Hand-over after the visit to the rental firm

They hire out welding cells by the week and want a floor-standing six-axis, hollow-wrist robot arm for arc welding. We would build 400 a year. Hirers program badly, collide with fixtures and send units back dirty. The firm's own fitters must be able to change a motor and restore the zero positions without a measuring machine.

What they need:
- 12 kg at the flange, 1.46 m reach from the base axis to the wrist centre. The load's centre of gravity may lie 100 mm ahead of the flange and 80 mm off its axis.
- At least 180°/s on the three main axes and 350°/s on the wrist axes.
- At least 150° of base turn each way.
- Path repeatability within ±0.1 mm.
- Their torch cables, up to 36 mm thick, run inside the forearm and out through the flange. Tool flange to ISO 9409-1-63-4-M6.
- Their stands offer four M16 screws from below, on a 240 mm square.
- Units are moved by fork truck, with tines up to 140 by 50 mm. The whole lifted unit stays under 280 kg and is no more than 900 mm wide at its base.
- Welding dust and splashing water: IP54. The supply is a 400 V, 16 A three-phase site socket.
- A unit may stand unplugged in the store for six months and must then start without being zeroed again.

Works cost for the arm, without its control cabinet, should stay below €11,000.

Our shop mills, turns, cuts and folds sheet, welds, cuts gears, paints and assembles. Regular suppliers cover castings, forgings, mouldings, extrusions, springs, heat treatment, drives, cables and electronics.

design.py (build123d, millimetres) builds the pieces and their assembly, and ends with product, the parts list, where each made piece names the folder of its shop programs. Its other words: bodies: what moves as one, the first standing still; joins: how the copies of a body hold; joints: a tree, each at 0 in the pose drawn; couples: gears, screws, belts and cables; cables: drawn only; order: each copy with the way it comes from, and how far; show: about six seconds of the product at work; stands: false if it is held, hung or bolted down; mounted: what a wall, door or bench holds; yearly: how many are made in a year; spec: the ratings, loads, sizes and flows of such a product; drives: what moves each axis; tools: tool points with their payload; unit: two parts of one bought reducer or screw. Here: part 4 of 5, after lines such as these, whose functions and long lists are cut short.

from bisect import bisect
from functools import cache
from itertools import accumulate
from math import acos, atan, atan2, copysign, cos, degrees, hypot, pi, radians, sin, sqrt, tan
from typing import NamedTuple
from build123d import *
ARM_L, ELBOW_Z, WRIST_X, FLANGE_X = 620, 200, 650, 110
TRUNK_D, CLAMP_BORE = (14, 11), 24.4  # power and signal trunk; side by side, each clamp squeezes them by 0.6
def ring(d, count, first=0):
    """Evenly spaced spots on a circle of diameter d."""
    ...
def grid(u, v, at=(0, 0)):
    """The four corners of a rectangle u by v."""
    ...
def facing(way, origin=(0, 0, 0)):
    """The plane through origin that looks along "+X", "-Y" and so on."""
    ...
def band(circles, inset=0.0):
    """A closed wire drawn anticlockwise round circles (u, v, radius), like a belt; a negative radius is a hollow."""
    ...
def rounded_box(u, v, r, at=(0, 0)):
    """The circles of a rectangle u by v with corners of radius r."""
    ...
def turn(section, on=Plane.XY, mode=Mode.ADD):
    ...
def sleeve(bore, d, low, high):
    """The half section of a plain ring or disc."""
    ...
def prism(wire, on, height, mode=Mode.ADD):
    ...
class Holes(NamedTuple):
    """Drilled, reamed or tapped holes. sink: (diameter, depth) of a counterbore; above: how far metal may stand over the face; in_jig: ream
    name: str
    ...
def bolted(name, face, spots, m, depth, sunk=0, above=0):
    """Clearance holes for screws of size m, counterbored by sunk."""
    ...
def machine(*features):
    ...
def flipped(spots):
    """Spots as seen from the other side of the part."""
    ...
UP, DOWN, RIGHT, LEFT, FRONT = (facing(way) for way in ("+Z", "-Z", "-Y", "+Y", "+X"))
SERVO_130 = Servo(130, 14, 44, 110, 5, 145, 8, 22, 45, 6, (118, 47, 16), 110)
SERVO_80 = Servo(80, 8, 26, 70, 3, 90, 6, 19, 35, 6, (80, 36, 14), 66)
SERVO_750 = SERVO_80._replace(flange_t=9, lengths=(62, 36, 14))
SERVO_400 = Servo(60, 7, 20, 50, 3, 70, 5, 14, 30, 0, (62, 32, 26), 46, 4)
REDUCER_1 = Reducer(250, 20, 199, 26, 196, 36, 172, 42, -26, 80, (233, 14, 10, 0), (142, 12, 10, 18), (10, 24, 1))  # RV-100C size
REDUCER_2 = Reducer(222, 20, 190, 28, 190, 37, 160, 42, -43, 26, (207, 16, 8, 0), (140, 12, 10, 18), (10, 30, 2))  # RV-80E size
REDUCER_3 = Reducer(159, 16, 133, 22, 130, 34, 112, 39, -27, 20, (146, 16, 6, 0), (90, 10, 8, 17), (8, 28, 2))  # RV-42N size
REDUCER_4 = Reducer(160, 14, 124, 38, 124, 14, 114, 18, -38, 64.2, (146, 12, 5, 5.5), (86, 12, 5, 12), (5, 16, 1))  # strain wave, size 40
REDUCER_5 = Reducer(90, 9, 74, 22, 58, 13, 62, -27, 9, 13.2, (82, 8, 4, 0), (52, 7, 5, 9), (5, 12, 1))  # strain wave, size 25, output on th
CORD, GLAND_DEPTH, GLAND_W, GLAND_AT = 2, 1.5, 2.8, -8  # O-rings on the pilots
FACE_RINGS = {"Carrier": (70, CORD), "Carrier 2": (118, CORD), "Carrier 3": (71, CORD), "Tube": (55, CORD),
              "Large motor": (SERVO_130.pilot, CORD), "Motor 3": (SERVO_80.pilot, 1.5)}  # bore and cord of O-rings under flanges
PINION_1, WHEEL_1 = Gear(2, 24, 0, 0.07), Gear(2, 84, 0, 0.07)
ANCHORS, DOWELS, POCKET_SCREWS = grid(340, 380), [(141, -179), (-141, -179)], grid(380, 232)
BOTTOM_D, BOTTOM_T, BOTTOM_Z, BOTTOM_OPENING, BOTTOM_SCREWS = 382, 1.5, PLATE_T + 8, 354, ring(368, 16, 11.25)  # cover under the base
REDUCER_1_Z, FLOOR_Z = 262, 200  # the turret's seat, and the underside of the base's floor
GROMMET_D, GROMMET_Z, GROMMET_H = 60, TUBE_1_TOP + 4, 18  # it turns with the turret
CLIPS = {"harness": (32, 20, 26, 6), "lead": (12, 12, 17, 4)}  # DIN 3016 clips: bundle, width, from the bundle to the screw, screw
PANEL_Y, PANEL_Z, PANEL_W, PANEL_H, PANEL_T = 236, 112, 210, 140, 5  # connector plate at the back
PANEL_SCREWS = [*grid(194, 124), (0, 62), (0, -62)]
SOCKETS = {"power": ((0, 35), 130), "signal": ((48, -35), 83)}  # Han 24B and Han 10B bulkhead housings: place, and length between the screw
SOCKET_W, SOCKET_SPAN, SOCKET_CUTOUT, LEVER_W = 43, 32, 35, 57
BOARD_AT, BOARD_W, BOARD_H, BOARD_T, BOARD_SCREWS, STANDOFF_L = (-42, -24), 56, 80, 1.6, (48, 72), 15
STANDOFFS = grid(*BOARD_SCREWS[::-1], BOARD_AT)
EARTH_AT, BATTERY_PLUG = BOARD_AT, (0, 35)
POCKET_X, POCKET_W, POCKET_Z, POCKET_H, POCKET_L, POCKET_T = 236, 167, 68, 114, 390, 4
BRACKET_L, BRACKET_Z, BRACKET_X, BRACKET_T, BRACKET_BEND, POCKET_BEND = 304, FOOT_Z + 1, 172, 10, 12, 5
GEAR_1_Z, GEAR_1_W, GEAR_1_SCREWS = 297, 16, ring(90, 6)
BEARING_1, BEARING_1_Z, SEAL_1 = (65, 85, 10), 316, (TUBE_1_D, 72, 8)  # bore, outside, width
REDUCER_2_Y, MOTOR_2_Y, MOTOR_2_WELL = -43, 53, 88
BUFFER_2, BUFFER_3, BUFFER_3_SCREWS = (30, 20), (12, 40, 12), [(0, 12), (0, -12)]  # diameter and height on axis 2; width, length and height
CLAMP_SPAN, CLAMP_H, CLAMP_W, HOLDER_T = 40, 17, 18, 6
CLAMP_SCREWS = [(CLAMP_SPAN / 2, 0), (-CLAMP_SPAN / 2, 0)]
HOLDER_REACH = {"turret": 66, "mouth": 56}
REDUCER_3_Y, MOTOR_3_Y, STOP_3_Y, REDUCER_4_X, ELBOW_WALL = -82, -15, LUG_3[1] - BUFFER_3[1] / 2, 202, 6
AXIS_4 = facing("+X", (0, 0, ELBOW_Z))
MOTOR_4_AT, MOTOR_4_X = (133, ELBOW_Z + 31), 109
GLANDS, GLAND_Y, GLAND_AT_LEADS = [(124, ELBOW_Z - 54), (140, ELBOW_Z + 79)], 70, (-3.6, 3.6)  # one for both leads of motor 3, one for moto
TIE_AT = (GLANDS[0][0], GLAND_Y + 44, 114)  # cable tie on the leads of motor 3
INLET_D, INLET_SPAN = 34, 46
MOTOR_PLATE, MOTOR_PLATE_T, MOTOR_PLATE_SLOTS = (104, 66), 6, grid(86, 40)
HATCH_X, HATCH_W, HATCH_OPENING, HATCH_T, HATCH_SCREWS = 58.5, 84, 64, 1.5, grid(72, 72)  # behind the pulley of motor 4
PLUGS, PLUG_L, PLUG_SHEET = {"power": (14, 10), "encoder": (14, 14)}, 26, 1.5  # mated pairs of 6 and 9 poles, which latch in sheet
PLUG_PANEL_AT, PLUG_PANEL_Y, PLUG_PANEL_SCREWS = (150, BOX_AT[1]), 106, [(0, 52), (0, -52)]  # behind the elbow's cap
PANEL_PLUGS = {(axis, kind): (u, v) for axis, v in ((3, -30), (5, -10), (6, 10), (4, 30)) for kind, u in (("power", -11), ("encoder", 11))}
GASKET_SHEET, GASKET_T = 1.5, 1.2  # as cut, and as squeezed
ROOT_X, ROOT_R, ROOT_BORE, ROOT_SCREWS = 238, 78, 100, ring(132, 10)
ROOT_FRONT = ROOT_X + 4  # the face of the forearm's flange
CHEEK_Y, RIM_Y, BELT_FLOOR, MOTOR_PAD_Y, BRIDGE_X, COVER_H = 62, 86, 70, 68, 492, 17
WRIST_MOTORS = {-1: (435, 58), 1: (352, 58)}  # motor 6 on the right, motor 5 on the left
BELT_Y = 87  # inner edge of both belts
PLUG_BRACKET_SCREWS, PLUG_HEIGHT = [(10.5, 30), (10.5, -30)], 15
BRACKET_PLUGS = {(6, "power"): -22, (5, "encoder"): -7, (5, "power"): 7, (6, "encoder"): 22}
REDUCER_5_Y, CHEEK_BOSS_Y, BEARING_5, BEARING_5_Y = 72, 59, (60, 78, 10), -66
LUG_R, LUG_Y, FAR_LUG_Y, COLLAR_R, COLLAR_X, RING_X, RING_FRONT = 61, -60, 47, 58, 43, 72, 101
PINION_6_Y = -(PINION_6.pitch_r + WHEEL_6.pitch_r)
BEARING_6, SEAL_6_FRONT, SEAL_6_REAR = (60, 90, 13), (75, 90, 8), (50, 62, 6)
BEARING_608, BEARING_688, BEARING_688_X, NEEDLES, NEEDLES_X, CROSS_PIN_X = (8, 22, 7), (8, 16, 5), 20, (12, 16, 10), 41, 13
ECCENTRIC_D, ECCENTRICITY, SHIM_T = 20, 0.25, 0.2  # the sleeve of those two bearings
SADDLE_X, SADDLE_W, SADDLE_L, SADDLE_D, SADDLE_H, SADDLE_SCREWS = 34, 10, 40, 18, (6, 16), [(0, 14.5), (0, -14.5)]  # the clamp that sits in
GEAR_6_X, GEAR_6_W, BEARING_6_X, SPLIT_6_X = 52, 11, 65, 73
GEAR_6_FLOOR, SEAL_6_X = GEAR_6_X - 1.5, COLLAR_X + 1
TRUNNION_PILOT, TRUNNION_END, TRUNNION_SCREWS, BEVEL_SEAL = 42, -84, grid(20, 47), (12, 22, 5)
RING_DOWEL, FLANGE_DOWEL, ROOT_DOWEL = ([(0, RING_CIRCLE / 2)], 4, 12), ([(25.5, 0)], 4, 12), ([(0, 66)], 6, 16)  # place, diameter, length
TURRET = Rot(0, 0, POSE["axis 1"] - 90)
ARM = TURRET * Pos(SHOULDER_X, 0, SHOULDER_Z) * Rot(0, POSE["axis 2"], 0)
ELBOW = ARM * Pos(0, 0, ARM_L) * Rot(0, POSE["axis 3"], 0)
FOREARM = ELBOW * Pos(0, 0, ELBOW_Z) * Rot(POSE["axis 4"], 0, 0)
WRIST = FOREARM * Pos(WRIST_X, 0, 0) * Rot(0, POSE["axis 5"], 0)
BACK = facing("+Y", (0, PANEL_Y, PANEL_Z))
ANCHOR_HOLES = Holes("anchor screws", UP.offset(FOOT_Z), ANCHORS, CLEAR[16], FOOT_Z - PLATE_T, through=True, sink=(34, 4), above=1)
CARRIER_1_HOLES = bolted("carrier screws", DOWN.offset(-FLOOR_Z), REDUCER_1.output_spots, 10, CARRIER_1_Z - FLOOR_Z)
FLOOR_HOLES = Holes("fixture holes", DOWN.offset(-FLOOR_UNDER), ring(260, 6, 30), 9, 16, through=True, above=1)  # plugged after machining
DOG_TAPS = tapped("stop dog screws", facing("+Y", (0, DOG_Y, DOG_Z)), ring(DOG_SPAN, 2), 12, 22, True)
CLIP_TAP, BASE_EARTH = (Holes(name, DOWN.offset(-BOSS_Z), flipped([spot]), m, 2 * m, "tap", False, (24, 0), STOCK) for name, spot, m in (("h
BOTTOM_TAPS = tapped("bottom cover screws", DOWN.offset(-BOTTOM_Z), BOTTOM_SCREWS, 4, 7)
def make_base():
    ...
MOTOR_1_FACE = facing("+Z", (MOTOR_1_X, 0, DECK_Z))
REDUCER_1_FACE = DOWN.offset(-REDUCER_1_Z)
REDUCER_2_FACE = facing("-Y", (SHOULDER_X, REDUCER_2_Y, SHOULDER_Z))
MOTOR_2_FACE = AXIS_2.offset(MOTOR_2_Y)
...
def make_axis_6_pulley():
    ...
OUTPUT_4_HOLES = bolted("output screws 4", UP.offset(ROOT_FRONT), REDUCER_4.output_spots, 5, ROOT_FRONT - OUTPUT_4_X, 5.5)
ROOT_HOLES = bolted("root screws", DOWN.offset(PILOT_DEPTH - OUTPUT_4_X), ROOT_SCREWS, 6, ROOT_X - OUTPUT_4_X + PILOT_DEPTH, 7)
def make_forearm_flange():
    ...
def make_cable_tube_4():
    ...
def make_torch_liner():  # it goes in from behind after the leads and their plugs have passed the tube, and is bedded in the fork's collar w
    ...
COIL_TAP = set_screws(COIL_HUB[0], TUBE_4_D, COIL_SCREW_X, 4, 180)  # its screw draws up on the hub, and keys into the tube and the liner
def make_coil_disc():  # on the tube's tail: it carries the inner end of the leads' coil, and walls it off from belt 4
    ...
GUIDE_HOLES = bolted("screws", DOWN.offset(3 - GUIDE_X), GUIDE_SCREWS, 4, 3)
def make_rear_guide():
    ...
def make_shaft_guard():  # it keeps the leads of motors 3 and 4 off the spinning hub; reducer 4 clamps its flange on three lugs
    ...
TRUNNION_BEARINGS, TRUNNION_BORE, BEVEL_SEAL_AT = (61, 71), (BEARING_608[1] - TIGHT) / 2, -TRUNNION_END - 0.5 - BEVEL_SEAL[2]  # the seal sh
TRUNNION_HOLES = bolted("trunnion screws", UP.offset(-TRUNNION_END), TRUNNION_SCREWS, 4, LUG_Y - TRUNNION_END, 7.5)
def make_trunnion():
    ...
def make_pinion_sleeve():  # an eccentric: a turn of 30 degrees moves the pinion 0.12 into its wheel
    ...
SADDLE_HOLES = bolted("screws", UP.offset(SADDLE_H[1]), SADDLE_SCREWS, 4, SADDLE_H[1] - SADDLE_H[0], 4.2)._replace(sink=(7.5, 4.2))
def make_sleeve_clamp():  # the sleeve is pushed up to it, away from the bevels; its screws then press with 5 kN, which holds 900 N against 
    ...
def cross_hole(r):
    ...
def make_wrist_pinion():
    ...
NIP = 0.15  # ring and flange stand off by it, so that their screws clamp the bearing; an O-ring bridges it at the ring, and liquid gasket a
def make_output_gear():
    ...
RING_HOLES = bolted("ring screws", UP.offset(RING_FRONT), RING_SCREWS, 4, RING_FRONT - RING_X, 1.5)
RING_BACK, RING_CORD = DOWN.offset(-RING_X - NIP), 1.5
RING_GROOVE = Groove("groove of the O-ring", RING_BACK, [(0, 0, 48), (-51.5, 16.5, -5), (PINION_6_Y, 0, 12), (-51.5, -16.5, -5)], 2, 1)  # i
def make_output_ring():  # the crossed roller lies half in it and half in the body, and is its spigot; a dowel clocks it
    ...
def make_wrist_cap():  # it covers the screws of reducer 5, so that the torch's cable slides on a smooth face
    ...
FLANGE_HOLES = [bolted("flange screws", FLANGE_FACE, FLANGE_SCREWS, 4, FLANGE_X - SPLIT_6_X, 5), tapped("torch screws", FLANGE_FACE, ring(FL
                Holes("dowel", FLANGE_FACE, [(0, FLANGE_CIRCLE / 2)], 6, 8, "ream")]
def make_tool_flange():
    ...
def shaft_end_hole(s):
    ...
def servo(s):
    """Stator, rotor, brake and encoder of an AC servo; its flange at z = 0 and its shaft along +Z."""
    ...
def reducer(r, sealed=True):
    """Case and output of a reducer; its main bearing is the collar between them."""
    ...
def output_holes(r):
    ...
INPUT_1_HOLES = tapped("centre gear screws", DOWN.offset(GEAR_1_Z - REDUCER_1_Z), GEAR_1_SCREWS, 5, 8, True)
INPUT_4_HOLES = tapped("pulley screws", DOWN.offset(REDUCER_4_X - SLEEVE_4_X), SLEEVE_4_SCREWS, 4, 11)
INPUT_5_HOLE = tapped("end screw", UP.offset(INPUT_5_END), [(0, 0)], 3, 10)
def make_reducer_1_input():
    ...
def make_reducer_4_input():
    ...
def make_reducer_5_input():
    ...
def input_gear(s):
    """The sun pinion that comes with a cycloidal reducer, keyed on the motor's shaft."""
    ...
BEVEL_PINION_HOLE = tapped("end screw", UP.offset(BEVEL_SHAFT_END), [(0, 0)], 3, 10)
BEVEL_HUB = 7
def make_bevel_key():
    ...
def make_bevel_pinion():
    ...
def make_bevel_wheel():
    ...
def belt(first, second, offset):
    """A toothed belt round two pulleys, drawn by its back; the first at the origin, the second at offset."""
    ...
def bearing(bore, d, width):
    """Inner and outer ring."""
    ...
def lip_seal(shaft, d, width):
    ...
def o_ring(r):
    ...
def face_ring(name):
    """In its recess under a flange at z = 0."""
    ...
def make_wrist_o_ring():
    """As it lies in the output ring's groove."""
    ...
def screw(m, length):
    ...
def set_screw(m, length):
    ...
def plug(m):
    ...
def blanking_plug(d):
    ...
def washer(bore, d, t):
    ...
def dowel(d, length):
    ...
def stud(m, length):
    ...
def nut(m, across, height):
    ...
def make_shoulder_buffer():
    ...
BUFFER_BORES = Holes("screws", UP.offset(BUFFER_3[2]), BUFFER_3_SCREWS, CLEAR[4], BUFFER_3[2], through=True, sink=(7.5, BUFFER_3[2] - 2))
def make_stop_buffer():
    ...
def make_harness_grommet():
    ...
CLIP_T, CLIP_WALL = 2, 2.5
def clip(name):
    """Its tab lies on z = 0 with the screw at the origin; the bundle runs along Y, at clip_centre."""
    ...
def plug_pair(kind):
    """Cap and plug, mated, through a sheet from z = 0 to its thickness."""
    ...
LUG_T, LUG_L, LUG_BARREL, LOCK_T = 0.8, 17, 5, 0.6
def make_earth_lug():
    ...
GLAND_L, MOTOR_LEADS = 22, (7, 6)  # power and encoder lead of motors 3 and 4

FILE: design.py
def make_gland():
    with BuildPart() as gland:
        turn([(0, -10), (12.5, -10, -0.8), (12.5, 0), (14, 0), (14, GLAND_L, -3), (0, GLAND_L)])
        with BuildSketch():
            RegularPolygon(15, 6, major_radius=False)
        extrude(amount=5)
        machine(*(Holes("cable way", UP.offset(GLAND_L), [(u, 0)], d, GLAND_L + 10, through=True) for u, d in zip(GLAND_AT_LEADS, MOTOR_LEADS)))
    return gland.part


def make_cable_tie():
    leads = [(u, 0, d / 2) for u, d in zip(GLAND_AT_LEADS, MOTOR_LEADS)]
    with BuildPart() as tie:
        prism(band(leads, -1), UP, 2.5)
        prism(band(rounded_box(4.5, 4.5, 1, (0, 6))), UP.offset(-1), 4.5)
        prism(band(leads), UP.offset(-1), 4.5, Mode.SUBTRACT)
    return tie.part


INLET_T, INLET_L = 4, 22


def make_harness_gland():
    with BuildPart() as gland:
        prism(band([(INLET_SPAN / 2, 0, 6), (0, 0, 20), (-INLET_SPAN / 2, 0, 6), (0, 0, 20)]), UP, INLET_T)
        turn([(0, -6), (INLET_D / 2 - 0.2, -6, -0.8), (INLET_D / 2 - 0.2, 0), (18, 0), (18, INLET_L, -2), (0, INLET_L)])
        machine(bolted("screws", UP.offset(INLET_T), INLET_TAPS.spots, 4, INLET_T), Holes("insert", UP.offset(INLET_L), [(0, 0)], sum(TRUNK_D) + 0.2, INLET_L + 6, through=True))
    return gland.part


SOCKET_Z, SOCKET_T, SOCKET_DEPTH = PANEL_T + GASKET_T, 4, 15


def bulkhead_socket(name):
    length = SOCKETS[name][1]
    with BuildPart() as housing:
        prism(band(rounded_box(length + 10, SOCKET_W, 5)), UP, SOCKET_T)
        prism(band(rounded_box(length - 10, SOCKET_W, 4)), UP, 28)
        with Locations(*ring(length - 40, 2)):  # the cheeks of its two locking levers
            add(Solid.extrude(RIGHT.offset(-LEVER_W / 2) * Face(band([(0, 14, 7), (0, 23, 4)])), (0, -LEVER_W, 0)))
        prism(band(rounded_box(length - 17, 36, 2)), UP.offset(16), 12, Mode.SUBTRACT)
        prism(band(rounded_box(length - 22, SOCKET_CUTOUT - 2, 3)), DOWN, SOCKET_DEPTH)
        machine(bolted("screws", UP.offset(SOCKET_T), grid(length, SOCKET_SPAN), 4, SOCKET_T))
    return housing.part


def socket_gasket(name):
    length = SOCKETS[name][1]
    with BuildPart() as sheet:
        prism(band(rounded_box(length + 10, SOCKET_W, 5)), UP, GASKET_SHEET)
        prism(band(rounded_box(length - 20, SOCKET_CUTOUT, 3)), UP, GASKET_SHEET, Mode.SUBTRACT)
        machine(bolted("screws", UP.offset(GASKET_SHEET), grid(length, SOCKET_SPAN), 4, GASKET_SHEET))
    return sheet.part


# ================================================================ places
def on(frame, plane, turn_by=0):
    return frame * plane.location * Rot(0, 0, turn_by)


def at(frame, point=(0, 0, 0)):
    return (frame * Pos(*point)).position


def way(frame, vector=(0, 0, 1)):
    return at(frame, vector) - at(frame)


def seated(frame, holes, lift=0):
    return [frame * seat for seat in holes.seats(lift)]


def spaced(frame, spots, lift=0):
    return [frame * Pos(*spot, lift) for spot in spots]


FLOOR = Location()
PANEL, UNDER = on(FLOOR, BACK.offset(GASKET_T)), Pos(0, 0, -(GASKET_T + GASKET_SHEET) / 2)
BOTTOM = on(FLOOR, BOTTOM_TAPS.face.offset(GASKET_T))
BOARD = PANEL * Pos(*BOARD_AT, PANEL_T - STANDOFF_L) * Rot(180, 0, -90)
DOG = on(FLOOR, DOG_TAPS.face, 180)
POCKETS = [Rot(0, 0, 0), Rot(0, 0, 180)]
REDUCERS = {1: on(TURRET, REDUCER_1_FACE), 2: on(TURRET, REDUCER_2_FACE), 3: on(ELBOW, REDUCER_3_FACE), 4: on(ELBOW, REDUCER_4_FACE), 5: on(FOREARM, REDUCER_5_FACE)}
OUTPUTS = {1: on(FLOOR, REDUCER_1_FACE), 2: on(ARM, RIGHT.offset(-REDUCER_2_Y)), 3: on(ARM, facing("-Y", (0, REDUCER_3_Y, ARM_L))), 4: on(FOREARM, FRONT.offset(REDUCER_4_X)), 5: on(WRIST, LEFT.offset(REDUCER_5_Y))}
MOTORS = {1: on(TURRET, MOTOR_1_FACE) * Rot(0, 180, 0), 2: on(TURRET, MOTOR_2_FACE, -90) * Rot(180, 0, 0), 3: on(ELBOW, MOTOR_3_FACE) * Rot(180, 0, 0),
          4: on(ELBOW, MOTOR_4_PAD.offset(MOTOR_PLATE_T)) * Rot(0, 180, 0), 5: on(FOREARM, cheek(1, MOTOR_PAD_Y, WRIST_MOTORS[1]), -90), 6: on(FOREARM, cheek(-1, MOTOR_PAD_Y, WRIST_MOTORS[-1]), 90)}
ROTOR_1 = MOTORS[1] * Rot(0, 0, 180 / PINION_1.teeth)
SERVOS = {1: SERVO_130, 2: SERVO_130, 3: SERVO_80, 4: SERVO_750, 5: SERVO_400, 6: SERVO_400}
PLATES = {4: on(ELBOW, MOTOR_4_PAD), 5: on(FOREARM, cheek(1, MOTOR_PAD_Y, WRIST_MOTORS[1])), 6: on(FOREARM, cheek(-1, MOTOR_PAD_Y, WRIST_MOTORS[-1]))}
CENTRE = TURRET * Pos(0, 0, GEAR_1_Z)
HOLDERS = {"turret": on(TURRET, LOOP_PAD), "mouth": on(ARM, ARM_PAD["mouth"], 180)}
CLAMPS = [HOLDERS["turret"] * Pos(0, HOLDER_REACH["turret"], HOLDER_T + CLAMP_H), HOLDERS["mouth"] * Pos(0, HOLDER_REACH["mouth"], -CLAMP_H) * Rot(0, 180, 0), on(ARM, ARM_PAD["top"].offset(CLAMP_H))]
ALONG_4, ALONG_FOREARM, ALONG_6 = on(ELBOW, AXIS_4), on(FOREARM, FRONT), on(WRIST, FRONT)
ACROSS = {side: on(FOREARM, cheek(side, 0, (WRIST_X, 0))) for side in (-1, 1)}
TRUNNION_AXIS = on(WRIST, RIGHT)
PINION_AXIS = on(WRIST, facing("+X", (0, PINION_6_Y, 0)))
BEVEL_AXIS = on(WRIST, facing("-Y", (0, PINION_6_Y, 0)), 180)
PULLEY_6 = TRUNNION_AXIS * Rot(0, 0, 180)
COVERS = {side: on(FOREARM, cheek(side, RIM_Y + GASKET_T)) for side in (-1, 1)}
CAP = on(ELBOW, BOX_FACE.offset(GASKET_T))
INLET, HATCH = on(ELBOW, INLET_FACE), on(ELBOW, HATCH_FACE.offset(GASKET_T))
PLUG_PANEL, BRACKET = on(ELBOW, facing("-Y", (PLUG_PANEL_AT[0], -PLUG_PANEL_Y, PLUG_PANEL_AT[1]))), on(FOREARM, PLUG_PAD)
ELBOW_PLUGS = {lead: PLUG_PANEL * Pos(*spot) for lead, spot in PANEL_PLUGS.items()}
WRIST_PLUGS = {lead: on(BRACKET, facing("+X", (0, v, PLUG_HEIGHT)), 90) for lead, v in BRACKET_PLUGS.items()}
CLIP_SEATS = {"harness": CLIP_TAP.seats()[0], "lead": ELBOW * LEAD_CLIP_TAP.seats()[0] * Rot(0, 0, -90)}
EARTHS = {"plate": PANEL * Pos(*EARTH_AT) * Rot(180, 0, 90), **{body: frame * tap.seats()[0] * Rot(0, 0, tail) for body, frame, tap, tail in (
    ("base", FLOOR, BASE_EARTH, 90), ("turret", TURRET, TURRET_EARTH, 0), ("lower arm", ARM, ARM_EARTH, -90), ("elbow", ELBOW, ELBOW_EARTH, -20), ("forearm", FOREARM, FOREARM_EARTH, 90))}}
SLEEVE_AXIS = PINION_AXIS * Pos(0, ECCENTRICITY, 0)
SLEEVE_CLAMP = on(WRIST, facing("-Y", (SADDLE_X, PINION_6_Y, ECCENTRICITY)))
REDUCER_SIZES = {1: REDUCER_1, 2: REDUCER_2, 3: REDUCER_3, 4: REDUCER_4, 5: REDUCER_5}
OUTPUT_FACES = {axis: OUTPUTS[axis] * Pos(0, 0, r.output_h) for axis, r in REDUCER_SIZES.items()}
PINS = {  # dowels that clock each link on its drive: diameter, length, and their middles
    **{f"Output {axis} dowel": (*r.dowels[:2], spaced(OUTPUT_FACES[axis], r.dowel_holes(UP).spots)) for axis, r in REDUCER_SIZES.items()},
    "Root dowel": (*ROOT_DOWEL[1:], spaced(ALONG_FOREARM, ROOT_DOWEL[0], ROOT_X)), "Flange dowel": (*FLANGE_DOWEL[1:], spaced(ALONG_6, FLANGE_DOWEL[0], SPLIT_6_X)),
    "Ring dowel": (*RING_DOWEL[1:], spaced(ALONG_6, RING_DOWEL[0], RING_X)),
}
BELT_SPANS = {4: (-MOTOR_4_AT[0], ELBOW_Z - MOTOR_4_AT[1]), 5: (WRIST_X - WRIST_MOTORS[1][0], WRIST_MOTORS[1][1]), 6: (WRIST_X - WRIST_MOTORS[-1][0], -WRIST_MOTORS[-1][1])}
WASHER_T = {5: 1, 8: 4, 10: 4, 12: 2.5, 16: 3}


def motor_seats(axis):
    return spaced(MOTORS[axis] * Rot(180, 0, 0), SERVOS[axis].spots, SERVOS[axis].flange_t)


SCREWS = {  # name: thread, length, and where each head bears; all but the earth and anchor screws are locked and sealed with medium-strength threadlocker
    "Anchor screw": (16, 40, seated(FLOOR, ANCHOR_HOLES, WASHER_T[16])),
    "Pocket screw": (12, 30, spaced(FLOOR, POCKET_SCREWS, BRACKET_Z + BRACKET_T + WASHER_T[12])),
    "Bottom cover screw": (4, 8, spaced(BOTTOM, BOTTOM_SCREWS, BOTTOM_T)),
    "Connector plate screw": (5, 14, spaced(PANEL, PANEL_SCREWS, PANEL_T)),
    "Socket screw": (4, 10, seated(PANEL, PANEL_HOLES[0], GASKET_T + SOCKET_T)),
    "Earth screw": (4, 6, [place * Pos(0, 0, LOCK_T + LUG_T) for body, place in EARTHS.items() if body != "plate"]),
    "Stop dog screw": (12, 40, seated(DOG, DOG_HOLES)),
    "Harness clip screw": (6, 12, [CLIP_SEATS["harness"] * Pos(0, 0, CLIP_T)]),
    "Board screw": (3, 6, spaced(BOARD, grid(*BOARD_SCREWS), BOARD_T)),
    "Carrier 1 screw": (10, 35, seated(FLOOR, CARRIER_1_HOLES)),
    "Cable tube screw": (5, 14, seated(Pos(0, 0, FLOOR_Z), TUBE_1_HOLES)),
    "Case 1 screw": (10, 35, seated(REDUCERS[1], REDUCER_1.case_holes)),
    "Centre gear screw": (5, 16, seated(CENTRE, CENTRE_GEAR_HOLES)),
    "Pinion 1 screw": (6, 16, [ROTOR_1 * Pos(0, 0, PINION_1_H[2] + 3)]),
    "Motor 1 screw": (8, 25, motor_seats(1)),
    "Case 2 screw": (8, 35, seated(REDUCERS[2], REDUCER_2.case_holes)),
    "Input gear 2 screw": (6, 25, [MOTORS[2] * Pos(0, 0, SERVO_130.shaft_l + 11)]),
    "Motor 2 screw": (8, 25, motor_seats(2)),
    "Turret holder screw": (6, 16, spaced(HOLDERS["turret"], CLAMP_SCREWS, HOLDER_T)),
    "Turret clamp screw": (6, 35, seated(CLAMPS[0] * Rot(0, 180, 0), CLAMP_HOLES)),
    "Hub screw": (10, 40, seated(ARM, HUB_HOLES, WASHER_T[10])),
    "Head screw": (8, 40, seated(ARM, HEAD_HOLES, WASHER_T[8])),
    **{f"{end} buffer screw": (4, 10, seated(on(ARM, taps.face), BUFFER_BORES)) for end, taps in BUFFER_TAPS.items()},
    "Arm holder screw": (6, 16, spaced(HOLDERS["mouth"], CLAMP_SCREWS, HOLDER_T)),
    "Mouth clamp screw": (6, 35, seated(CLAMPS[1] * Rot(0, 180, 0), CLAMP_HOLES)),
    "Top clamp screw": (6, 40, seated(CLAMPS[2] * Rot(0, 180, 0), CLAMP_HOLES)),
    "Case 3 screw": (6, 30, seated(REDUCERS[3], REDUCER_3.case_holes)),
    "Input gear 3 screw": (6, 25, [MOTORS[3] * Pos(0, 0, SERVO_80.shaft_l + 11)]),
    "Motor 3 screw": (6, 20, motor_seats(3)),
    "Case 4 screw": (5, 20, seated(REDUCERS[4], REDUCER_4.case_holes)),
    "Feeder pad screw": (6, 10, seated(ELBOW, FEEDER_HOLES)[:1]),
    "Guide screw": (4, 8, seated(ALONG_4, GUIDE_HOLES)),
    "Harness gland screw": (4, 10, seated(ELBOW, INLET_TAPS, INLET_T)),
    "Hatch screw": (4, 10, spaced(HATCH, HATCH_SCREWS, HATCH_T)),
    "Plug panel screw": (4, 8, spaced(PLUG_PANEL, PLUG_PANEL_SCREWS, PLUG_SHEET)),
    "Lead clip screw": (4, 8, [CLIP_SEATS["lead"] * Pos(0, 0, CLIP_T)]),
    "Plug bracket screw": (4, 10, spaced(BRACKET, PLUG_BRACKET_SCREWS, PLUG_SHEET)),
    "Pulley 4 screw": (4, 40, seated(ALONG_4, BELT_FLANGE_HOLES)),
    **{f"Motor {axis} clamp screw": (4, 20, seated(MOTORS[axis], PINCH_HOLES[0])) for axis in (5, 6)},
    "Sleeve clamp screw": (4, 14, seated(SLEEVE_CLAMP, SADDLE_HOLES)),
    "Cap screw": (4, 16, seated(CAP, CAP_HOLES)),
    **{f"Motor {axis} screw": (SERVOS[axis].screw, SERVOS[axis].flange_t + MOTOR_PLATE_T - 1, motor_seats(axis)) for axis in PLATES},
    **{f"Plate {axis} screw": (5, 16, spaced(plate, MOTOR_PLATES[SERVOS[axis]][1], MOTOR_PLATE_T + WASHER_T[5])) for axis, plate in PLATES.items()},
    "Output 4 screw": (5, 25, seated(ALONG_FOREARM, OUTPUT_4_HOLES)),
    "Coil screw": (4, 12, seated(ALONG_FOREARM, COIL_TAP)),
    "Root screw": (6, 25, seated(ALONG_FOREARM, ROOT_HOLES)),
    "Case 5 screw": (4, 16, seated(REDUCERS[5], REDUCER_5.case_holes)),
    "Output 5 screw": (5, 16, spaced(on(WRIST, RIGHT), REDUCER_5.output_spots, -BOSS_5_Y)),
    "Pulley 5 screw": (3, 10, [ACROSS[1] * Pos(0, 0, WRIST_PULLEY_H[2] + 1)]),
    "Pulley 6 screw": (3, 10, [PULLEY_6 * Pos(0, 0, WRIST_PULLEY_H[2] + 1)]),
    "Trunnion screw": (4, 25, seated(TRUNNION_AXIS, TRUNNION_HOLES)),
    "Ring screw": (4, 35, seated(ALONG_6, RING_HOLES)),
    "Flange screw": (4, 40, seated(ALONG_6, FLANGE_HOLES[0])),
    "Right cover screw": (4, 16, seated(COVERS[-1], cover_cuts(-1)[1])),
    "Left cover screw": (4, 16, seated(COVERS[1], cover_cuts(1)[1])),
}
SET_SCREWS = {
    "Motor 4 set screw": (5, 6, seated(MOTORS[4], MOTOR_4_SET_SCREW, 6 + SERVO_750.shaft / 2 - PULLEY_HUB_R)),
}


def screws(name):
    m, length, seats = SCREWS.get(name) or SET_SCREWS[name]
    shape = screw(m, length) if name in SCREWS else set_screw(m, length)
    return [seat * shape for seat in seats]


def pins(name):
    d, length, middles = PINS[name]
    return [middle * Pos(0, 0, -length / 2) * dowel(d, length) for middle in middles]


def plug_places(kind):
    return [place for plugs in (ELBOW_PLUGS, WRIST_PLUGS) for lead, place in plugs.items() if lead[1] == kind]


def washers(name, shape):
    m, _, seats = SCREWS[name]
    return [seat * Pos(0, 0, -WASHER_T[m]) * shape for seat in seats]


if __name__ == "__main__":
    stator_130, rotor_130, brake_130, encoder_130 = servo(SERVO_130)
    stator_80, rotor_80, brake_80, encoder_80 = servo(SERVO_80)
    stator_750, rotor_750, brake_750, encoder_750 = servo(SERVO_750)
    stator_400, rotor_400, brake_400, encoder_400 = servo(SERVO_400)
    channel, pocket_floor, bracket = make_pocket_channel(), make_pocket_floor(), make_pocket_bracket()
    clamp_half, motor_plate, wrist_motor_pulley = make_clamp_half(), make_motor_plate(), make_wrist_motor_pulley()
    gland, elbow_buffer, standoff, power_plug, encoder_plug = make_gland(), make_stop_buffer(), washer(3, 4.2, STANDOFF_L), plug_pair("power"), plug_pair("encoder")
    plug_10, plug_8, dowel_12, washer_5, end_washer = plug(10), plug(8), dowel(12, 36), washer(5.3, 10, 1), washer(3.2, 14, 1)
    access_plug, floor_plug, lock_washer, earth_lug = blanking_plug(ACCESS_HOLES.d), blanking_plug(FLOOR_HOLES.d), washer(4.3, 8, LOCK_T), make_earth_lug()
    assembly = Compound(children=[
        FLOOR * make_base_plate(),  # Base plate-1
        FLOOR * make_base(),  # Base-1
        *[Pos(*spot, 4) * dowel_12 for spot in DOWELS],  # Base dowel
        *washers("Anchor screw", washer(17, 30, 3)),  # Anchor washer
        *screws("Anchor screw"),  # Anchor screw
        DOG * make_stop_dog(),  # Stop dog-1
        *screws("Stop dog screw"),  # Stop dog screw
        CLIP_SEATS["harness"] * clip("harness"),  # Harness clip-1
        *screws("Harness clip screw"),  # Harness clip screw
        *[side * Pos(POCKET_X, 0, POCKET_Z) * channel for side in POCKETS],  # Pocket channel
        *[side * Pos(POCKET_X, 0, POCKET_Z) * pocket_floor for side in POCKETS],  # Pocket floor
        *[side * Pos(0, 0, BRACKET_Z) * bracket for side in POCKETS],  # Pocket bracket
        *washers("Pocket screw", washer(13, 24, 2.5)),  # Pocket washer
        *screws("Pocket screw"),  # Pocket screw
        *[place * floor_plug for place in seated(FLOOR, FLOOR_HOLES)],  # Floor plug
        BOTTOM * UNDER * make_bottom_gasket(),  # Bottom gasket-1
        BOTTOM * make_bottom_cover(),  # Bottom cover-1
        *screws("Bottom cover screw"),  # Bottom cover screw
        PANEL * UNDER * make_connector_gasket(),  # Connector gasket-1
        PANEL * make_connector_plate(),  # Connector plate-1
        *screws("Connector plate screw"),  # Connector plate screw
        PANEL * Pos(*SOCKETS["power"][0], SOCKET_Z) * bulkhead_socket("power"),  # Base socket-1
        PANEL * Pos(*SOCKETS["power"][0], SOCKET_Z) * UNDER * socket_gasket("power"),  # Base socket gasket-1
        PANEL * Pos(*SOCKETS["signal"][0], SOCKET_Z) * bulkhead_socket("signal"),  # Signal socket-1
        PANEL * Pos(*SOCKETS["signal"][0], SOCKET_Z) * UNDER * socket_gasket("signal"),  # Signal socket gasket-1
        *screws("Socket screw"),  # Socket screw
        *[place * lock_washer for place in EARTHS.values()],  # Earth lock washer
        *[place * Pos(0, 0, LOCK_T) * earth_lug for place in EARTHS.values()],  # Earth lug
        *screws("Earth screw"),  # Earth screw
        EARTHS["plate"] * Pos(0, 0, -PANEL_T) * stud(4, 10),  # Earth stud-1
        EARTHS["plate"] * Pos(0, 0, LOCK_T + LUG_T) * nut(4, 7, 3.2),  # Earth nut-1
        *[place * standoff for place in spaced(PANEL * Rot(180, 0, 0), flipped(STANDOFFS), -PANEL_T)],  # Standoff
        BOARD * make_battery_board(),  # Battery board-1
        *screws("Board screw"),  # Board screw
        # axis 1
        OUTPUTS[1] * reducer(REDUCER_1)[1],  # Reducer 1 carrier-1
        REDUCERS[1] * reducer(REDUCER_1)[0],  # Reducer 1 case-1
        REDUCERS[1] * make_reducer_1_input(),  # Reducer 1 input-1
        REDUCERS[1] * Pos(0, 0, GLAND_AT) * o_ring(REDUCER_1),  # Reducer 1 O-ring-1
        OUTPUT_FACES[1] * face_ring("Carrier"),  # Carrier O-ring-1
        *pins("Output 1 dowel"),  # Output 1 dowel
        Pos(0, 0, FLOOR_Z) * face_ring("Tube"),  # Tube O-ring-1
        *screws("Carrier 1 screw"),  # Carrier 1 screw
        *screws("Case 1 screw"),  # Case 1 screw
        Pos(0, 0, FLOOR_Z) * make_cable_tube_1(),  # Cable tube 1-1
        *screws("Cable tube screw"),  # Cable tube screw
        TURRET * Pos(0, 0, GROMMET_Z) * make_harness_grommet(),  # Harness grommet-1
        CENTRE * make_centre_gear(),  # Centre gear-1
        *screws("Centre gear screw"),  # Centre gear screw
        TURRET * Pos(0, 0, BEARING_1_Z) * bearing(*BEARING_1)[0],  # Centre bearing inner ring-1
        TURRET * Pos(0, 0, BEARING_1_Z) * bearing(*BEARING_1)[1],  # Centre bearing outer ring-1
        TURRET * Pos(0, 0, BEARING_1_Z + BEARING_1[2] + SEAL_1[2] + 2) * Rot(180, 0, 0) * lip_seal(*SEAL_1),  # Tube lip seal-1
        TURRET * make_turret(),  # Turret-1
        *[place * floor_plug for place in seated(TURRET, DECK_HOLES)],  # Deck plug
        ROTOR_1 * make_pinion_1(),  # Pinion 1-1
        ROTOR_1 * Pos(0, 0, PINION_1_H[2]) * washer(6.6, 28, 3),  # Pinion washer-1
        *screws("Pinion 1 screw"),  # Pinion 1 screw
        *[MOTORS[axis] * stator_130 for axis in (1, 2)],  # Large motor stator
        *[place * rotor_130 for place in (ROTOR_1, MOTORS[2])],  # Large motor rotor
        *[MOTORS[axis] * brake_130 for axis in (1, 2)],  # Large motor brake
        *[MOTORS[axis] * encoder_130 for axis in (1, 2)],  # Large motor encoder
        *[MOTORS[axis] * face_ring("Large motor") for axis in (1, 2)],  # Large motor O-ring
        *screws("Motor 1 screw"),  # Motor 1 screw

        *[place * plug_10 for holes in (GREASE_1, GREASE_2) for place in seated(TURRET, holes)],  # Turret grease plug
        HOLDERS["turret"] * make_turret_holder(),  # Turret holder-1
        *screws("Turret holder screw"),  # Turret holder screw
        *[place * Rot(0, turn_by, 0) * clamp_half for place in CLAMPS for turn_by in (0, 180)],  # Clamp half
        *screws("Turret clamp screw"),  # Turret clamp screw
        # axis 2
        REDUCERS[2] * reducer(REDUCER_2)[0],  # Reducer 2 case-1
        OUTPUTS[2] * reducer(REDUCER_2)[1],  # Reducer 2 carrier-1
        MOTORS[2] * input_gear(SERVO_130),  # Reducer 2 input gear-1
        REDUCERS[2] * Pos(0, 0, GLAND_AT) * o_ring(REDUCER_2),  # Reducer 2 O-ring-1
        *screws("Case 2 screw"),  # Case 2 screw
        *screws("Input gear 2 screw"),  # Input gear 2 screw
        *screws("Motor 2 screw"),  # Motor 2 screw
        ARM * make_lower_arm(),  # Lower arm-1
        *washers("Hub screw", washer(10.5, 25, WASHER_T[10])),  # Hub washer
        *screws("Hub screw"),  # Hub screw
        OUTPUT_FACES[2] * face_ring("Carrier 2"),  # Carrier 2 O-ring-1
        *pins("Output 2 dowel"),  # Output 2 dowel
        on(ARM, SHOULDER_BUFFER_TAP.face) * make_shoulder_buffer(),  # Shoulder buffer-1
        *[on(ARM, holes.face) * elbow_buffer for holes in BUFFER_TAPS.values()],  # Stop buffer
        *screws("Front buffer screw"),  # Front buffer screw
        *screws("Rear buffer screw"),  # Rear buffer screw
        HOLDERS["mouth"] * make_arm_holder(),  # Arm holder-1
        *screws("Arm holder screw"),  # Arm holder screw
        *screws("Mouth clamp screw"),  # Mouth clamp screw
        *screws("Top clamp screw"),  # Top clamp screw
        # axis 3
        REDUCERS[3] * reducer(REDUCER_3)[0],  # Reducer 3 case-1
        OUTPUTS[3] * reducer(REDUCER_3)[1],  # Reducer 3 carrier-1
        MOTORS[3] * input_gear(SERVO_80),  # Reducer 3 input gear-1
        REDUCERS[3] * Pos(0, 0, GLAND_AT) * o_ring(REDUCER_3),  # Reducer 3 O-ring-1
        *screws("Head screw"),  # Head screw
        *washers("Head screw", washer(8.4, 21, WASHER_T[8])),  # Head washer
        OUTPUT_FACES[3] * face_ring("Carrier 3"),  # Carrier 3 O-ring-1
        *pins("Output 3 dowel"),  # Output 3 dowel
        *screws("Case 3 screw"),  # Case 3 screw
        *screws("Input gear 3 screw"),  # Input gear 3 screw
        MOTORS[3] * stator_80,  # Motor 3 stator-1
        MOTORS[3] * rotor_80,  # Motor 3 rotor-1
        MOTORS[3] * brake_80,  # Motor 3 brake-1
        MOTORS[3] * encoder_80,  # Motor 3 encoder-1
        MOTORS[3] * face_ring("Motor 3"),  # Motor 3 O-ring-1
        *screws("Motor 3 screw"),  # Motor 3 screw
        ELBOW * make_elbow_housing(),  # Elbow housing-1
        *[on(ELBOW, holes.face) * plug_8 for holes in GREASE_3_HOLES],  # Elbow grease plug
        *[place * gland for place in seated(ELBOW, GLAND_HOLES)],  # Cable gland
        ELBOW * Pos(*TIE_AT) * make_cable_tie(),  # Cable tie-1
        ALONG_4 * make_rear_guide(),  # Rear guide-1
        *screws("Guide screw"),  # Guide screw
        INLET * make_harness_gland(),  # Harness gland-1
        *screws("Harness gland screw"),  # Harness gland screw
        PLUG_PANEL * make_plug_panel(),  # Plug panel-1
        *screws("Plug panel screw"),  # Plug panel screw
        *[place * power_plug for place in plug_places("power")],  # Power plug
        *[place * encoder_plug for place in plug_places("encoder")],  # Encoder plug
        CLIP_SEATS["lead"] * clip("lead"),  # Lead clip-1
        *screws("Lead clip screw"),  # Lead clip screw
        *screws("Feeder pad screw"),  # Feeder pad screw
        CAP * UNDER * make_cap_gasket(),  # Cap gasket-1
        CAP * make_elbow_cap(),  # Elbow cap-1
        *screws("Cap screw"),  # Cap screw
        # axis 4
        REDUCERS[4] * reducer(REDUCER_4, False)[0],  # Reducer 4 case-1
        OUTPUTS[4] * reducer(REDUCER_4, False)[1],  # Reducer 4 output-1
        REDUCERS[4] * make_reducer_4_input(),  # Reducer 4 wave generator-1
        *screws("Case 4 screw"),  # Case 4 screw
        ALONG_4 * make_shaft_guard(),  # Shaft guard-1
        ALONG_4 * make_axis_4_pulley(),  # Axis 4 pulley-1
        ALONG_4 * make_belt_flange(),  # Belt flange-1
        *screws("Pulley 4 screw"),  # Pulley 4 screw
        MOTORS[4] * stator_750,  # Motor 4 stator-1
        MOTORS[4] * rotor_750,  # Motor 4 rotor-1
        MOTORS[4] * brake_750,  # Motor 4 brake-1
        MOTORS[4] * encoder_750,  # Motor 4 encoder-1
        MOTORS[4] * make_motor_4_pulley(),  # Motor 4 pulley-1
        *screws("Motor 4 set screw"),  # Motor 4 set screw
        PLATES[4] * make_motor_4_plate(),  # Motor 4 plate-1
        *[PLATES[axis] * motor_plate for axis in (5, 6)],  # Motor plate
        *[copy for axis in PLATES for copy in washers(f"Plate {axis} screw", washer_5)],  # Plate washer
        *screws("Motor 4 screw"),  # Motor 4 screw
        *screws("Plate 4 screw"),  # Plate 4 screw
        on(ELBOW, facing("+X", (BELT_4_X, *MOTOR_4_AT))) * belt("motor 4", "axis 4", BELT_SPANS[4]),  # Belt 4-1
        HATCH * UNDER * make_hatch_gasket(),  # Hatch gasket-1
        HATCH * make_belt_hatch(),  # Belt hatch-1
        *screws("Hatch screw"),  # Hatch screw
        ALONG_FOREARM * make_forearm_flange(),  # Forearm flange-1
        ALONG_FOREARM * make_cable_tube_4(),  # Cable tube 4-1
        ALONG_FOREARM * make_torch_liner(),  # Torch liner-1
        ALONG_FOREARM * Pos(0, 0, ROOT_FRONT + GASKET_T) * UNDER * make_hood_gasket(),  # Hood gasket-1
        ALONG_FOREARM * make_coil_disc(),  # Coil disc-1
        *screws("Coil screw"),  # Coil screw
        *pins("Output 4 dowel"),  # Output 4 dowel
        *screws("Output 4 screw"),  # Output 4 screw
        *[place * access_plug for place in seated(FOREARM, ACCESS_HOLES)],  # Access plug
        FOREARM * make_forearm_fork(),  # Forearm fork-1
        *screws("Root screw"),  # Root screw
        *pins("Root dowel"),  # Root dowel
        BRACKET * make_plug_bracket(),  # Plug bracket-1
        *screws("Plug bracket screw"),  # Plug bracket screw
        # axis 5
        *[MOTORS[axis] * stator_400 for axis in (5, 6)],  # Wrist motor stator
        *[MOTORS[axis] * rotor_400 for axis in (5, 6)],  # Wrist motor rotor
        *[MOTORS[axis] * brake_400 for axis in (5, 6)],  # Wrist motor brake
        *[MOTORS[axis] * encoder_400 for axis in (5, 6)],  # Wrist motor encoder
        *[MOTORS[axis] * wrist_motor_pulley for axis in (5, 6)],  # Wrist motor pulley
        *screws("Motor 5 clamp screw"),  # Motor 5 clamp screw
        *screws("Motor 5 screw"),  # Motor 5 screw
        *screws("Plate 5 screw"),  # Plate 5 screw
        on(FOREARM, cheek(1, BELT_Y, WRIST_MOTORS[1])) * belt("wrist motor", "axis 5", BELT_SPANS[5]),  # Belt 5-1
        REDUCERS[5] * reducer(REDUCER_5, False)[0],  # Reducer 5 case-1
        OUTPUTS[5] * reducer(REDUCER_5, False)[1],  # Reducer 5 output-1
        REDUCERS[5] * make_reducer_5_input(),  # Reducer 5 wave generator-1
        *screws("Case 5 screw"),  # Case 5 screw
        ACROSS[1] * make_axis_5_pulley(),  # Axis 5 pulley-1
        *[place * Pos(0, 0, WRIST_PULLEY_H[2]) * end_washer for place in (ACROSS[1], PULLEY_6)],  # Pulley washer
        *screws("Pulley 5 screw"),  # Pulley 5 screw
        WRIST * make_wrist_body(),  # Wrist body-1
        *screws("Output 5 screw"),  # Output 5 screw
        *pins("Output 5 dowel"),  # Output 5 dowel
        on(WRIST, RIGHT.offset(-BOSS_5_Y)) * make_wrist_cap(),  # Wrist cap-1
        *[place * set_screw(8, 8) for holes in WRIST_GREASE for place in seated(WRIST, holes, -0.3)],  # Wrist grease plug
        TRUNNION_AXIS * make_trunnion(),  # Trunnion-1
        *screws("Trunnion screw"),  # Trunnion screw
        TRUNNION_AXIS * Pos(0, 0, -BEARING_5_Y) * bearing(*BEARING_5)[0],  # Support bearing inner ring-1
        TRUNNION_AXIS * Pos(0, 0, -BEARING_5_Y) * bearing(*BEARING_5)[1],  # Support bearing outer ring-1
        COVERS[1] * UNDER * make_left_gasket(),  # Left gasket-1
        COVERS[1] * make_left_cover(),  # Left cover-1
        *screws("Left cover screw"),  # Left cover screw
        # axis 6
        *screws("Motor 6 clamp screw"),  # Motor 6 clamp screw
        *screws("Motor 6 screw"),  # Motor 6 screw
        *screws("Plate 6 screw"),  # Plate 6 screw
        on(FOREARM, cheek(-1, BELT_Y, WRIST_MOTORS[-1])) * belt("wrist motor", "axis 6", BELT_SPANS[6]),  # Belt 6-1
        PULLEY_6 * make_axis_6_pulley(),  # Axis 6 pulley-1
        *screws("Pulley 6 screw"),  # Pulley 6 screw
        *[TRUNNION_AXIS * Pos(0, 0, h) * bearing(*BEARING_608)[0] for h in TRUNNION_BEARINGS],  # Bevel bearing inner ring
        *[TRUNNION_AXIS * Pos(0, 0, h) * bearing(*BEARING_608)[1] for h in TRUNNION_BEARINGS],  # Bevel bearing outer ring
        TRUNNION_AXIS * turned(sleeve(8.1, 12, TRUNNION_BEARINGS[0] + BEARING_608[2], TRUNNION_BEARINGS[1])),  # Distance ring-1
        TRUNNION_AXIS * turned(sleeve(8.02, BEVEL_SEAL[0], TRUNNION_BEARINGS[1] + BEARING_608[2], WRIST_PULLEY_H[1])),  # Seal track-1
        TRUNNION_AXIS * Pos(0, 0, BEVEL_SEAL_AT + BEVEL_SEAL[2]) * Rot(180, 0, 0) * lip_seal(*BEVEL_SEAL),  # Bevel lip seal-1
        BEVEL_AXIS * make_bevel_pinion(),  # Bevel pinion-1
        BEVEL_AXIS * make_bevel_key(),  # Bevel key-1
        TRUNNION_AXIS * Pos(0, 0, TRUNNION_BEARINGS[0] - SHIM_T) * washer(8.1, 12, SHIM_T),  # Bevel shim-1
        PINION_AXIS * make_bevel_wheel(),  # Bevel wheel-1
        on(PINION_AXIS, cross_hole(BEVEL_HUB).face) * turned(sleeve(1.8, 3.04, -2 * BEVEL_HUB, 0)),  # Cross pin-1
        PINION_AXIS * make_wrist_pinion(),  # Wrist pinion-1
        PINION_AXIS * Pos(0, 0, BEARING_688_X) * bearing(*BEARING_688)[0],  # Pinion bearing inner ring-1
        PINION_AXIS * Pos(0, 0, BEARING_688_X) * bearing(*BEARING_688)[1],  # Pinion bearing outer ring-1
        PINION_AXIS * Pos(0, 0, NEEDLES_X) * washer(NEEDLES[0] + 0.04, *NEEDLES[1:]),  # Needle bearing-1
        SLEEVE_AXIS * make_pinion_sleeve(),  # Pinion sleeve-1
        PINION_AXIS * Pos(0, 0, BEARING_688_X + BEARING_688[2]) * washer(13, BEARING_688[1] - 0.1, SHIM_T),  # Sleeve shim-1
        SLEEVE_CLAMP * make_sleeve_clamp(),  # Sleeve clamp-1
        *screws("Sleeve clamp screw"),  # Sleeve clamp screw
        ALONG_6 * Pos(0, 0, SEAL_6_X) * lip_seal(*SEAL_6_REAR),  # Rear lip seal-1
        ALONG_6 * make_output_gear(),  # Output gear-1
        ALONG_6 * Pos(0, 0, BEARING_6_X) * bearing(*BEARING_6)[0],  # Crossed roller inner ring-1
        ALONG_6 * Pos(0, 0, BEARING_6_X) * bearing(*BEARING_6)[1],  # Crossed roller outer ring-1
        ALONG_6 * make_output_ring(),  # Output ring-1
        ALONG_6 * Pos(0, 0, RING_X + (NIP + RING_GROOVE.depth) / 2) * make_wrist_o_ring(),  # Wrist O-ring-1
        *pins("Ring dowel"),  # Ring dowel
        *screws("Ring screw"),  # Ring screw
        ALONG_6 * Pos(0, 0, RING_FRONT) * Rot(180, 0, 0) * lip_seal(*SEAL_6_FRONT),  # Front lip seal-1
        ALONG_6 * make_tool_flange(),  # Tool flange-1
        *screws("Flange screw"),  # Flange screw
        *pins("Flange dowel"),  # Flange dowel
        COVERS[-1] * UNDER * make_right_gasket(),  # Right gasket-1
        COVERS[-1] * make_right_cover(),  # Right cover-1
        *screws("Right cover screw"),  # Right cover screw
    ])


# ================================================================ product
RED, BLACK = "#a3161c paint", "black paint"
IRON, DUCTILE, A356, STEEL, ALUMINIUM, GEAR_STEEL, ALLOY = "cast iron", "ductile iron", "aluminium A356", "mild steel S235", "aluminium 6061-T6", "case-hardening steel 16MnCr5", "alloy steel 42CrMo4"
MADE = {
    "Base plate": (STEEL, BLACK), "Base": (IRON, BLACK), "Pocket channel": (STEEL, BLACK), "Pocket floor": (STEEL, BLACK), "Pocket bracket": (STEEL, BLACK), "Connector plate": (STEEL, "zinc steel"),
    "Bottom cover": (STEEL, "zinc steel"), "Bottom gasket": ("rubber NBR", "black rubber"),
    "Connector gasket": ("rubber NBR", "black rubber"), "Battery board": ("FR4", "green plastic"), "Cable tube 1": ("steel C45", "blackened steel"), "Centre gear": (ALLOY, "steel"), "Pinion 1": (ALLOY, "steel"),
    "Turret": (DUCTILE, RED), "Turret holder": (STEEL, RED), "Arm holder": (STEEL, RED), "Clamp half": (ALUMINIUM, RED), "Lower arm": (A356, RED),
    "Elbow housing": (A356, RED), "Elbow cap": (A356, BLACK), "Cap gasket": ("rubber NBR", "black rubber"), "Motor plate": (STEEL, "zinc steel"),
    "Motor 4 pulley": (ALUMINIUM, "aluminium"), "Axis 4 pulley": (ALUMINIUM, "aluminium"), "Wrist motor pulley": (ALUMINIUM, "aluminium"), "Axis 5 pulley": (ALUMINIUM, "aluminium"),
    "Axis 6 pulley": (ALUMINIUM, "aluminium"), "Belt flange": (ALUMINIUM, "aluminium"), "Forearm flange": (ALUMINIUM, RED), "Cable tube 4": (ALUMINIUM, "black aluminium"),
    "Rear guide": (ALUMINIUM, "black aluminium"), "Forearm fork": (A356, RED),
    "Right cover": (A356, RED), "Left cover": (A356, RED), "Right gasket": ("rubber NBR", "black rubber"), "Left gasket": ("rubber NBR", "black rubber"),
    "Wrist body": (A356, RED), "Wrist cap": (ALUMINIUM, RED), "Trunnion": ("steel C45", "blackened steel"), "Pinion sleeve": ("steel C45", "blackened steel"), "Sleeve clamp": ("steel C45", "blackened steel"), "Wrist pinion": (GEAR_STEEL, "steel"),
    "Output gear": (GEAR_STEEL, "steel"), "Output ring": ("steel C45", "blackened steel"), "Tool flange": (ALLOY, "blackened steel"),
    "Stop dog": ("structural steel S355", BLACK), "Motor 4 plate": (STEEL, "blackened steel"), "Belt hatch": (STEEL, RED), "Hatch gasket": ("rubber NBR", "black rubber"), "Shaft guard": (ALUMINIUM, "aluminium"),
    "Plug panel": (STEEL, "zinc steel"), "Plug bracket": (STEEL, "zinc steel"), "Torch liner": (STEEL, RED), "Hood gasket": ("rubber NBR", "black rubber"), "Coil disc": (ALUMINIUM, "black aluminium"),
}


def unit(bought, material, parts):
    """The parts of one bought unit: name: (finish, grams, tapped holes)."""
    return {name: {"bought": bought, "material": material, "finish": finish, "grams": grams, **({"threads": holes[0].threads()} if holes else {})} for name, (finish, grams, *holes) in parts.items()}


def motor(name, s, rating, grams, finish=BLACK):
    return unit(f"AC servo motor {s.frame} frame, {rating}, IP65, with shaft seal, 24 V spring-applied brake, 23-bit absolute encoder and thermistor", "steel",
                {f"{name} stator": (finish, grams[0]), f"{name} rotor": ("steel", grams[1], *[shaft_end_hole(s)] * bool(s.key)), f"{name} brake": (BLACK, grams[2]), f"{name} encoder": ("black plastic", grams[3])})


def rings(name, bought, grams=None):
    return {f"{name} {part} ring": {"bought": bought, **({"material": "bearing steel 100Cr6", "finish": "steel", "grams": share * grams} if grams else {})} for part, share in (("inner", 0.4), ("outer", 0.6))}


def stock(bought, material, finish, grams, thread=None):
    male = {"threads": [{"male": True, "d": thread[0], "pitch": thread[1], "from": [0, 0, 0], "to": [0, 0, -thread[2]]}]} if thread else {}
    return {"bought": bought, "material": material, "finish": finish, "grams": grams, **male}


PAINTED = [f"{name} screw" for name in ("Case 2", "Hub", "Case 3", "Head", "Output 4", "Turret holder", "Arm holder", "Turret clamp", "Mouth clamp", "Top clamp")]  # sprayed with the arm
BOUGHT = {
    **motor("Large motor", SERVO_130, "2.5 kW, 8 N m, 24 N m peak, 4500 rpm at most, 400 V 6.5 A", (4900, 1800, 1500, 200)),
    **motor("Motor 3", SERVO_80, "1 kW, 3.2 N m, 9.5 N m peak, 5000 rpm at most, 400 V 3 A", (1800, 650, 600, 100), "aluminium"),
    **motor("Motor 4", SERVO_750, "750 W, 2.39 N m, 7.2 N m peak, 6000 rpm at most, 400 V 2.5 A", (1450, 550, 600, 100)),
    **motor("Wrist motor", SERVO_400, "400 W, 1.27 N m, 3.8 N m peak, 6000 rpm at most, 400 V 1.4 A", (850, 280, 400, 70)),
    **unit("hollow cycloidal reducer RV-100C, 36.75:1 from case to carrier, 980 N m, with angular-contact main bearings for 2450 N m and output seal", "bearing steel 100Cr6",
           {"Reducer 1 case": ("steel", 7300), "Reducer 1 carrier": ("steel", 10400, REDUCER_1.output_holes), "Reducer 1 input": ("steel", 1800, INPUT_1_HOLES)}),
    **unit("cycloidal reducer RV-80E, 121:1, 784 N m, with angular-contact main bearings and output seal", "bearing steel 100Cr6",
           {"Reducer 2 case": (RED, 4600), "Reducer 2 carrier": ("steel", 8500, REDUCER_2.output_holes), "Reducer 2 input gear": ("steel", 270)}),
    **unit("cycloidal reducer RV-42N, 126:1, 412 N m, with angular-contact main bearings and output seal", "bearing steel 100Cr6",
           {"Reducer 3 case": (RED, 2100), "Reducer 3 carrier": ("steel", 4200, REDUCER_3.output_holes), "Reducer 3 input gear": ("steel", 150)}),
    **unit("sealed hollow-shaft strain wave reducer size 40, 50:1, with crossed-roller bearing", "alloy steel 42CrMo4",
           {"Reducer 4 case": (RED, 1450), "Reducer 4 output": ("steel", 2400, REDUCER_4.output_holes), "Reducer 4 wave generator": ("steel", 1150, INPUT_4_HOLES)}),
    **unit("sealed flat strain wave reducer size 25, 80:1, 44 N m, 96 N m peak, with crossed-roller bearing and input shaft", "alloy steel 42CrMo4",
           {"Reducer 5 case": (RED, 420), "Reducer 5 output": ("steel", 755, output_holes(REDUCER_5)), "Reducer 5 wave generator": ("steel", 75, INPUT_5_HOLE)}),
    "Bevel pinion": {**stock("hardened bevel pinion m1 z15 with keyed shank 8, lapped with its wheel", GEAR_STEEL, "steel", 17), "threads": BEVEL_PINION_HOLE.threads()},
    "Bevel wheel": stock("hardened bevel gear m1 z30, bore 8, cross-drilled 3, lapped with its pinion", GEAR_STEEL, "steel", 23), "Cross pin": stock("slotted spring pin ISO 8752 3x14", "spring steel", "blackened steel", 0.5),
    "Needle bearing": stock("drawn-cup needle roller bearing HK1210, 12x16x10", "bearing steel 100Cr6", "steel", 4.6), "Distance ring": stock("distance ring 8x12x3", "steel", "steel", 1.5),
    "Bevel shim": stock(f"shim ring 8x12x{SHIM_T}, picked to set the mesh", "steel", "steel", 0.1), "Sleeve shim": stock(f"shim ring 13x16x{SHIM_T}, picked to set the mesh", "steel", "steel", 0.1),
    **rings("Centre bearing", "ball bearing 6813 65x85x10", 130), **rings("Support bearing", "sealed ball bearing 6812-2RS 60x78x10", 105),
    **rings("Crossed roller", "crossed-roller bearing RB6013 60x90x13", 300), **rings("Bevel bearing", "BEARING 608"), **rings("Pinion bearing", "BEARING 688"),
    "Belt 4": stock("toothed belt HTD 475-5M-9", "rubber CR", "black rubber", 16), "Belt 5": stock("toothed belt HTD 685-5M-9", "rubber CR", "black rubber", 25),
    "Belt 6": stock("toothed belt HTD 610-5M-9", "rubber CR", "black rubber", 22),
    "Tube lip seal": stock("radial shaft seal 55x72x8", "rubber FKM", "black rubber", 20), "Front lip seal": stock("radial shaft seal 75x90x8", "rubber FKM", "black rubber", 22),
    "Rear lip seal": stock("radial shaft seal 50x62x6", "rubber FKM", "black rubber", 11), "Bevel lip seal": stock("radial shaft seal 12x22x5", "rubber FKM", "black rubber", 3),
    "Seal track": stock("distance ring 8x12x7.5, hardened and plunge-ground", "bearing steel 100Cr6", "steel", 3.7), "Wrist O-ring": stock(f"O-ring 97x{RING_CORD}", "rubber NBR", "black rubber", 0.7),
    **{f"Reducer {axis} O-ring": {"bought": f"ORING {r.spigot_d - 2 * GLAND_DEPTH:g}x{CORD}"} for axis, r in ((1, REDUCER_1), (2, REDUCER_2), (3, REDUCER_3))},
    **{f"{name} O-ring": {"bought": f"ORING {bore}x{cord}"} for name, (bore, cord) in FACE_RINGS.items()},
    "Turret grease plug": stock("screw plug DIN 908 M10x1 with sealing ring", "steel", "zinc steel", 7, (10, 1, 8)),
    "Elbow grease plug": stock("screw plug DIN 908 M8x1 with sealing ring", "steel", "zinc steel", 4, (8, 1, 8)),
    "Wrist grease plug": stock("taper screw plug DIN 906 M8x1", "steel", RED, 2, (8, 1, 8)),
    **{name: stock(f"push-in blanking plug for a {holes.d} mm hole", "rubber EPDM", "black rubber", 0.8) for name, holes in (("Access plug", ACCESS_HOLES), ("Floor plug", FLOOR_HOLES))},
    "Deck plug": stock(f"push-in blanking plug for a {DECK_HOLES.d} mm hole", "rubber EPDM", "#a3161c plastic", 0.8),
    "Harness grommet": stock(f"split multi-hole cable grommet with strain relief, for a {GROMMET_D} mm bore", "rubber EPDM", "black rubber", 48),
    **{f"{name.title()} clip": stock(f"rubber-lined cable clip DIN 3016 {d}x{width}", "steel", "zinc steel", d) for name, (d, width, *_) in CLIPS.items()},
    "Earth lug": stock("ring cable lug DIN 46234 4-2.5", "copper", "tin", 1.2), "Earth lock washer": stock("serrated lock washer DIN 6798 A 4.3", "steel", "zinc steel", 0.1),
    "Bevel key": stock("parallel key DIN 6885 B 2x2x10", "steel C45", "steel", 0.3),
    "Shoulder buffer": stock("polyurethane stop buffer {}x{} with stud M8".format(*BUFFER_2), "TPU", "#a3161c plastic", 28, (8, 1.25, 11)),
    "Stop buffer": stock("polyurethane stop block {}x{}x{}, 95 Shore A, bonded on a steel back with two holes for M4".format(*BUFFER_3), "TPU", "#a3161c plastic", 12),
    "Base socket": stock("keyed bulkhead connector Han 24B with modules: 6 poles 690 V 40 A, 12 poles 500 V 16 A, 12 poles 250 V 10 A, and earth", "aluminium A380", "grey paint", 380),
    "Signal socket": stock("keyed bulkhead connector Han 10B with crimp insert Han 42 DD: 42 poles 250 V 10 A", "aluminium A380", "grey paint", 170),
    "Base socket gasket": stock("flange gasket Han 24B", "rubber NBR", "black rubber", 4), "Signal socket gasket": stock("flange gasket Han 10B", "rubber NBR", "black rubber", 3),
    "Power plug": stock("keyed panel-mount connector pair Mini-Universal MATE-N-LOK, 6 poles, 600 V 9.5 A", "PA6", "white plastic", 5),
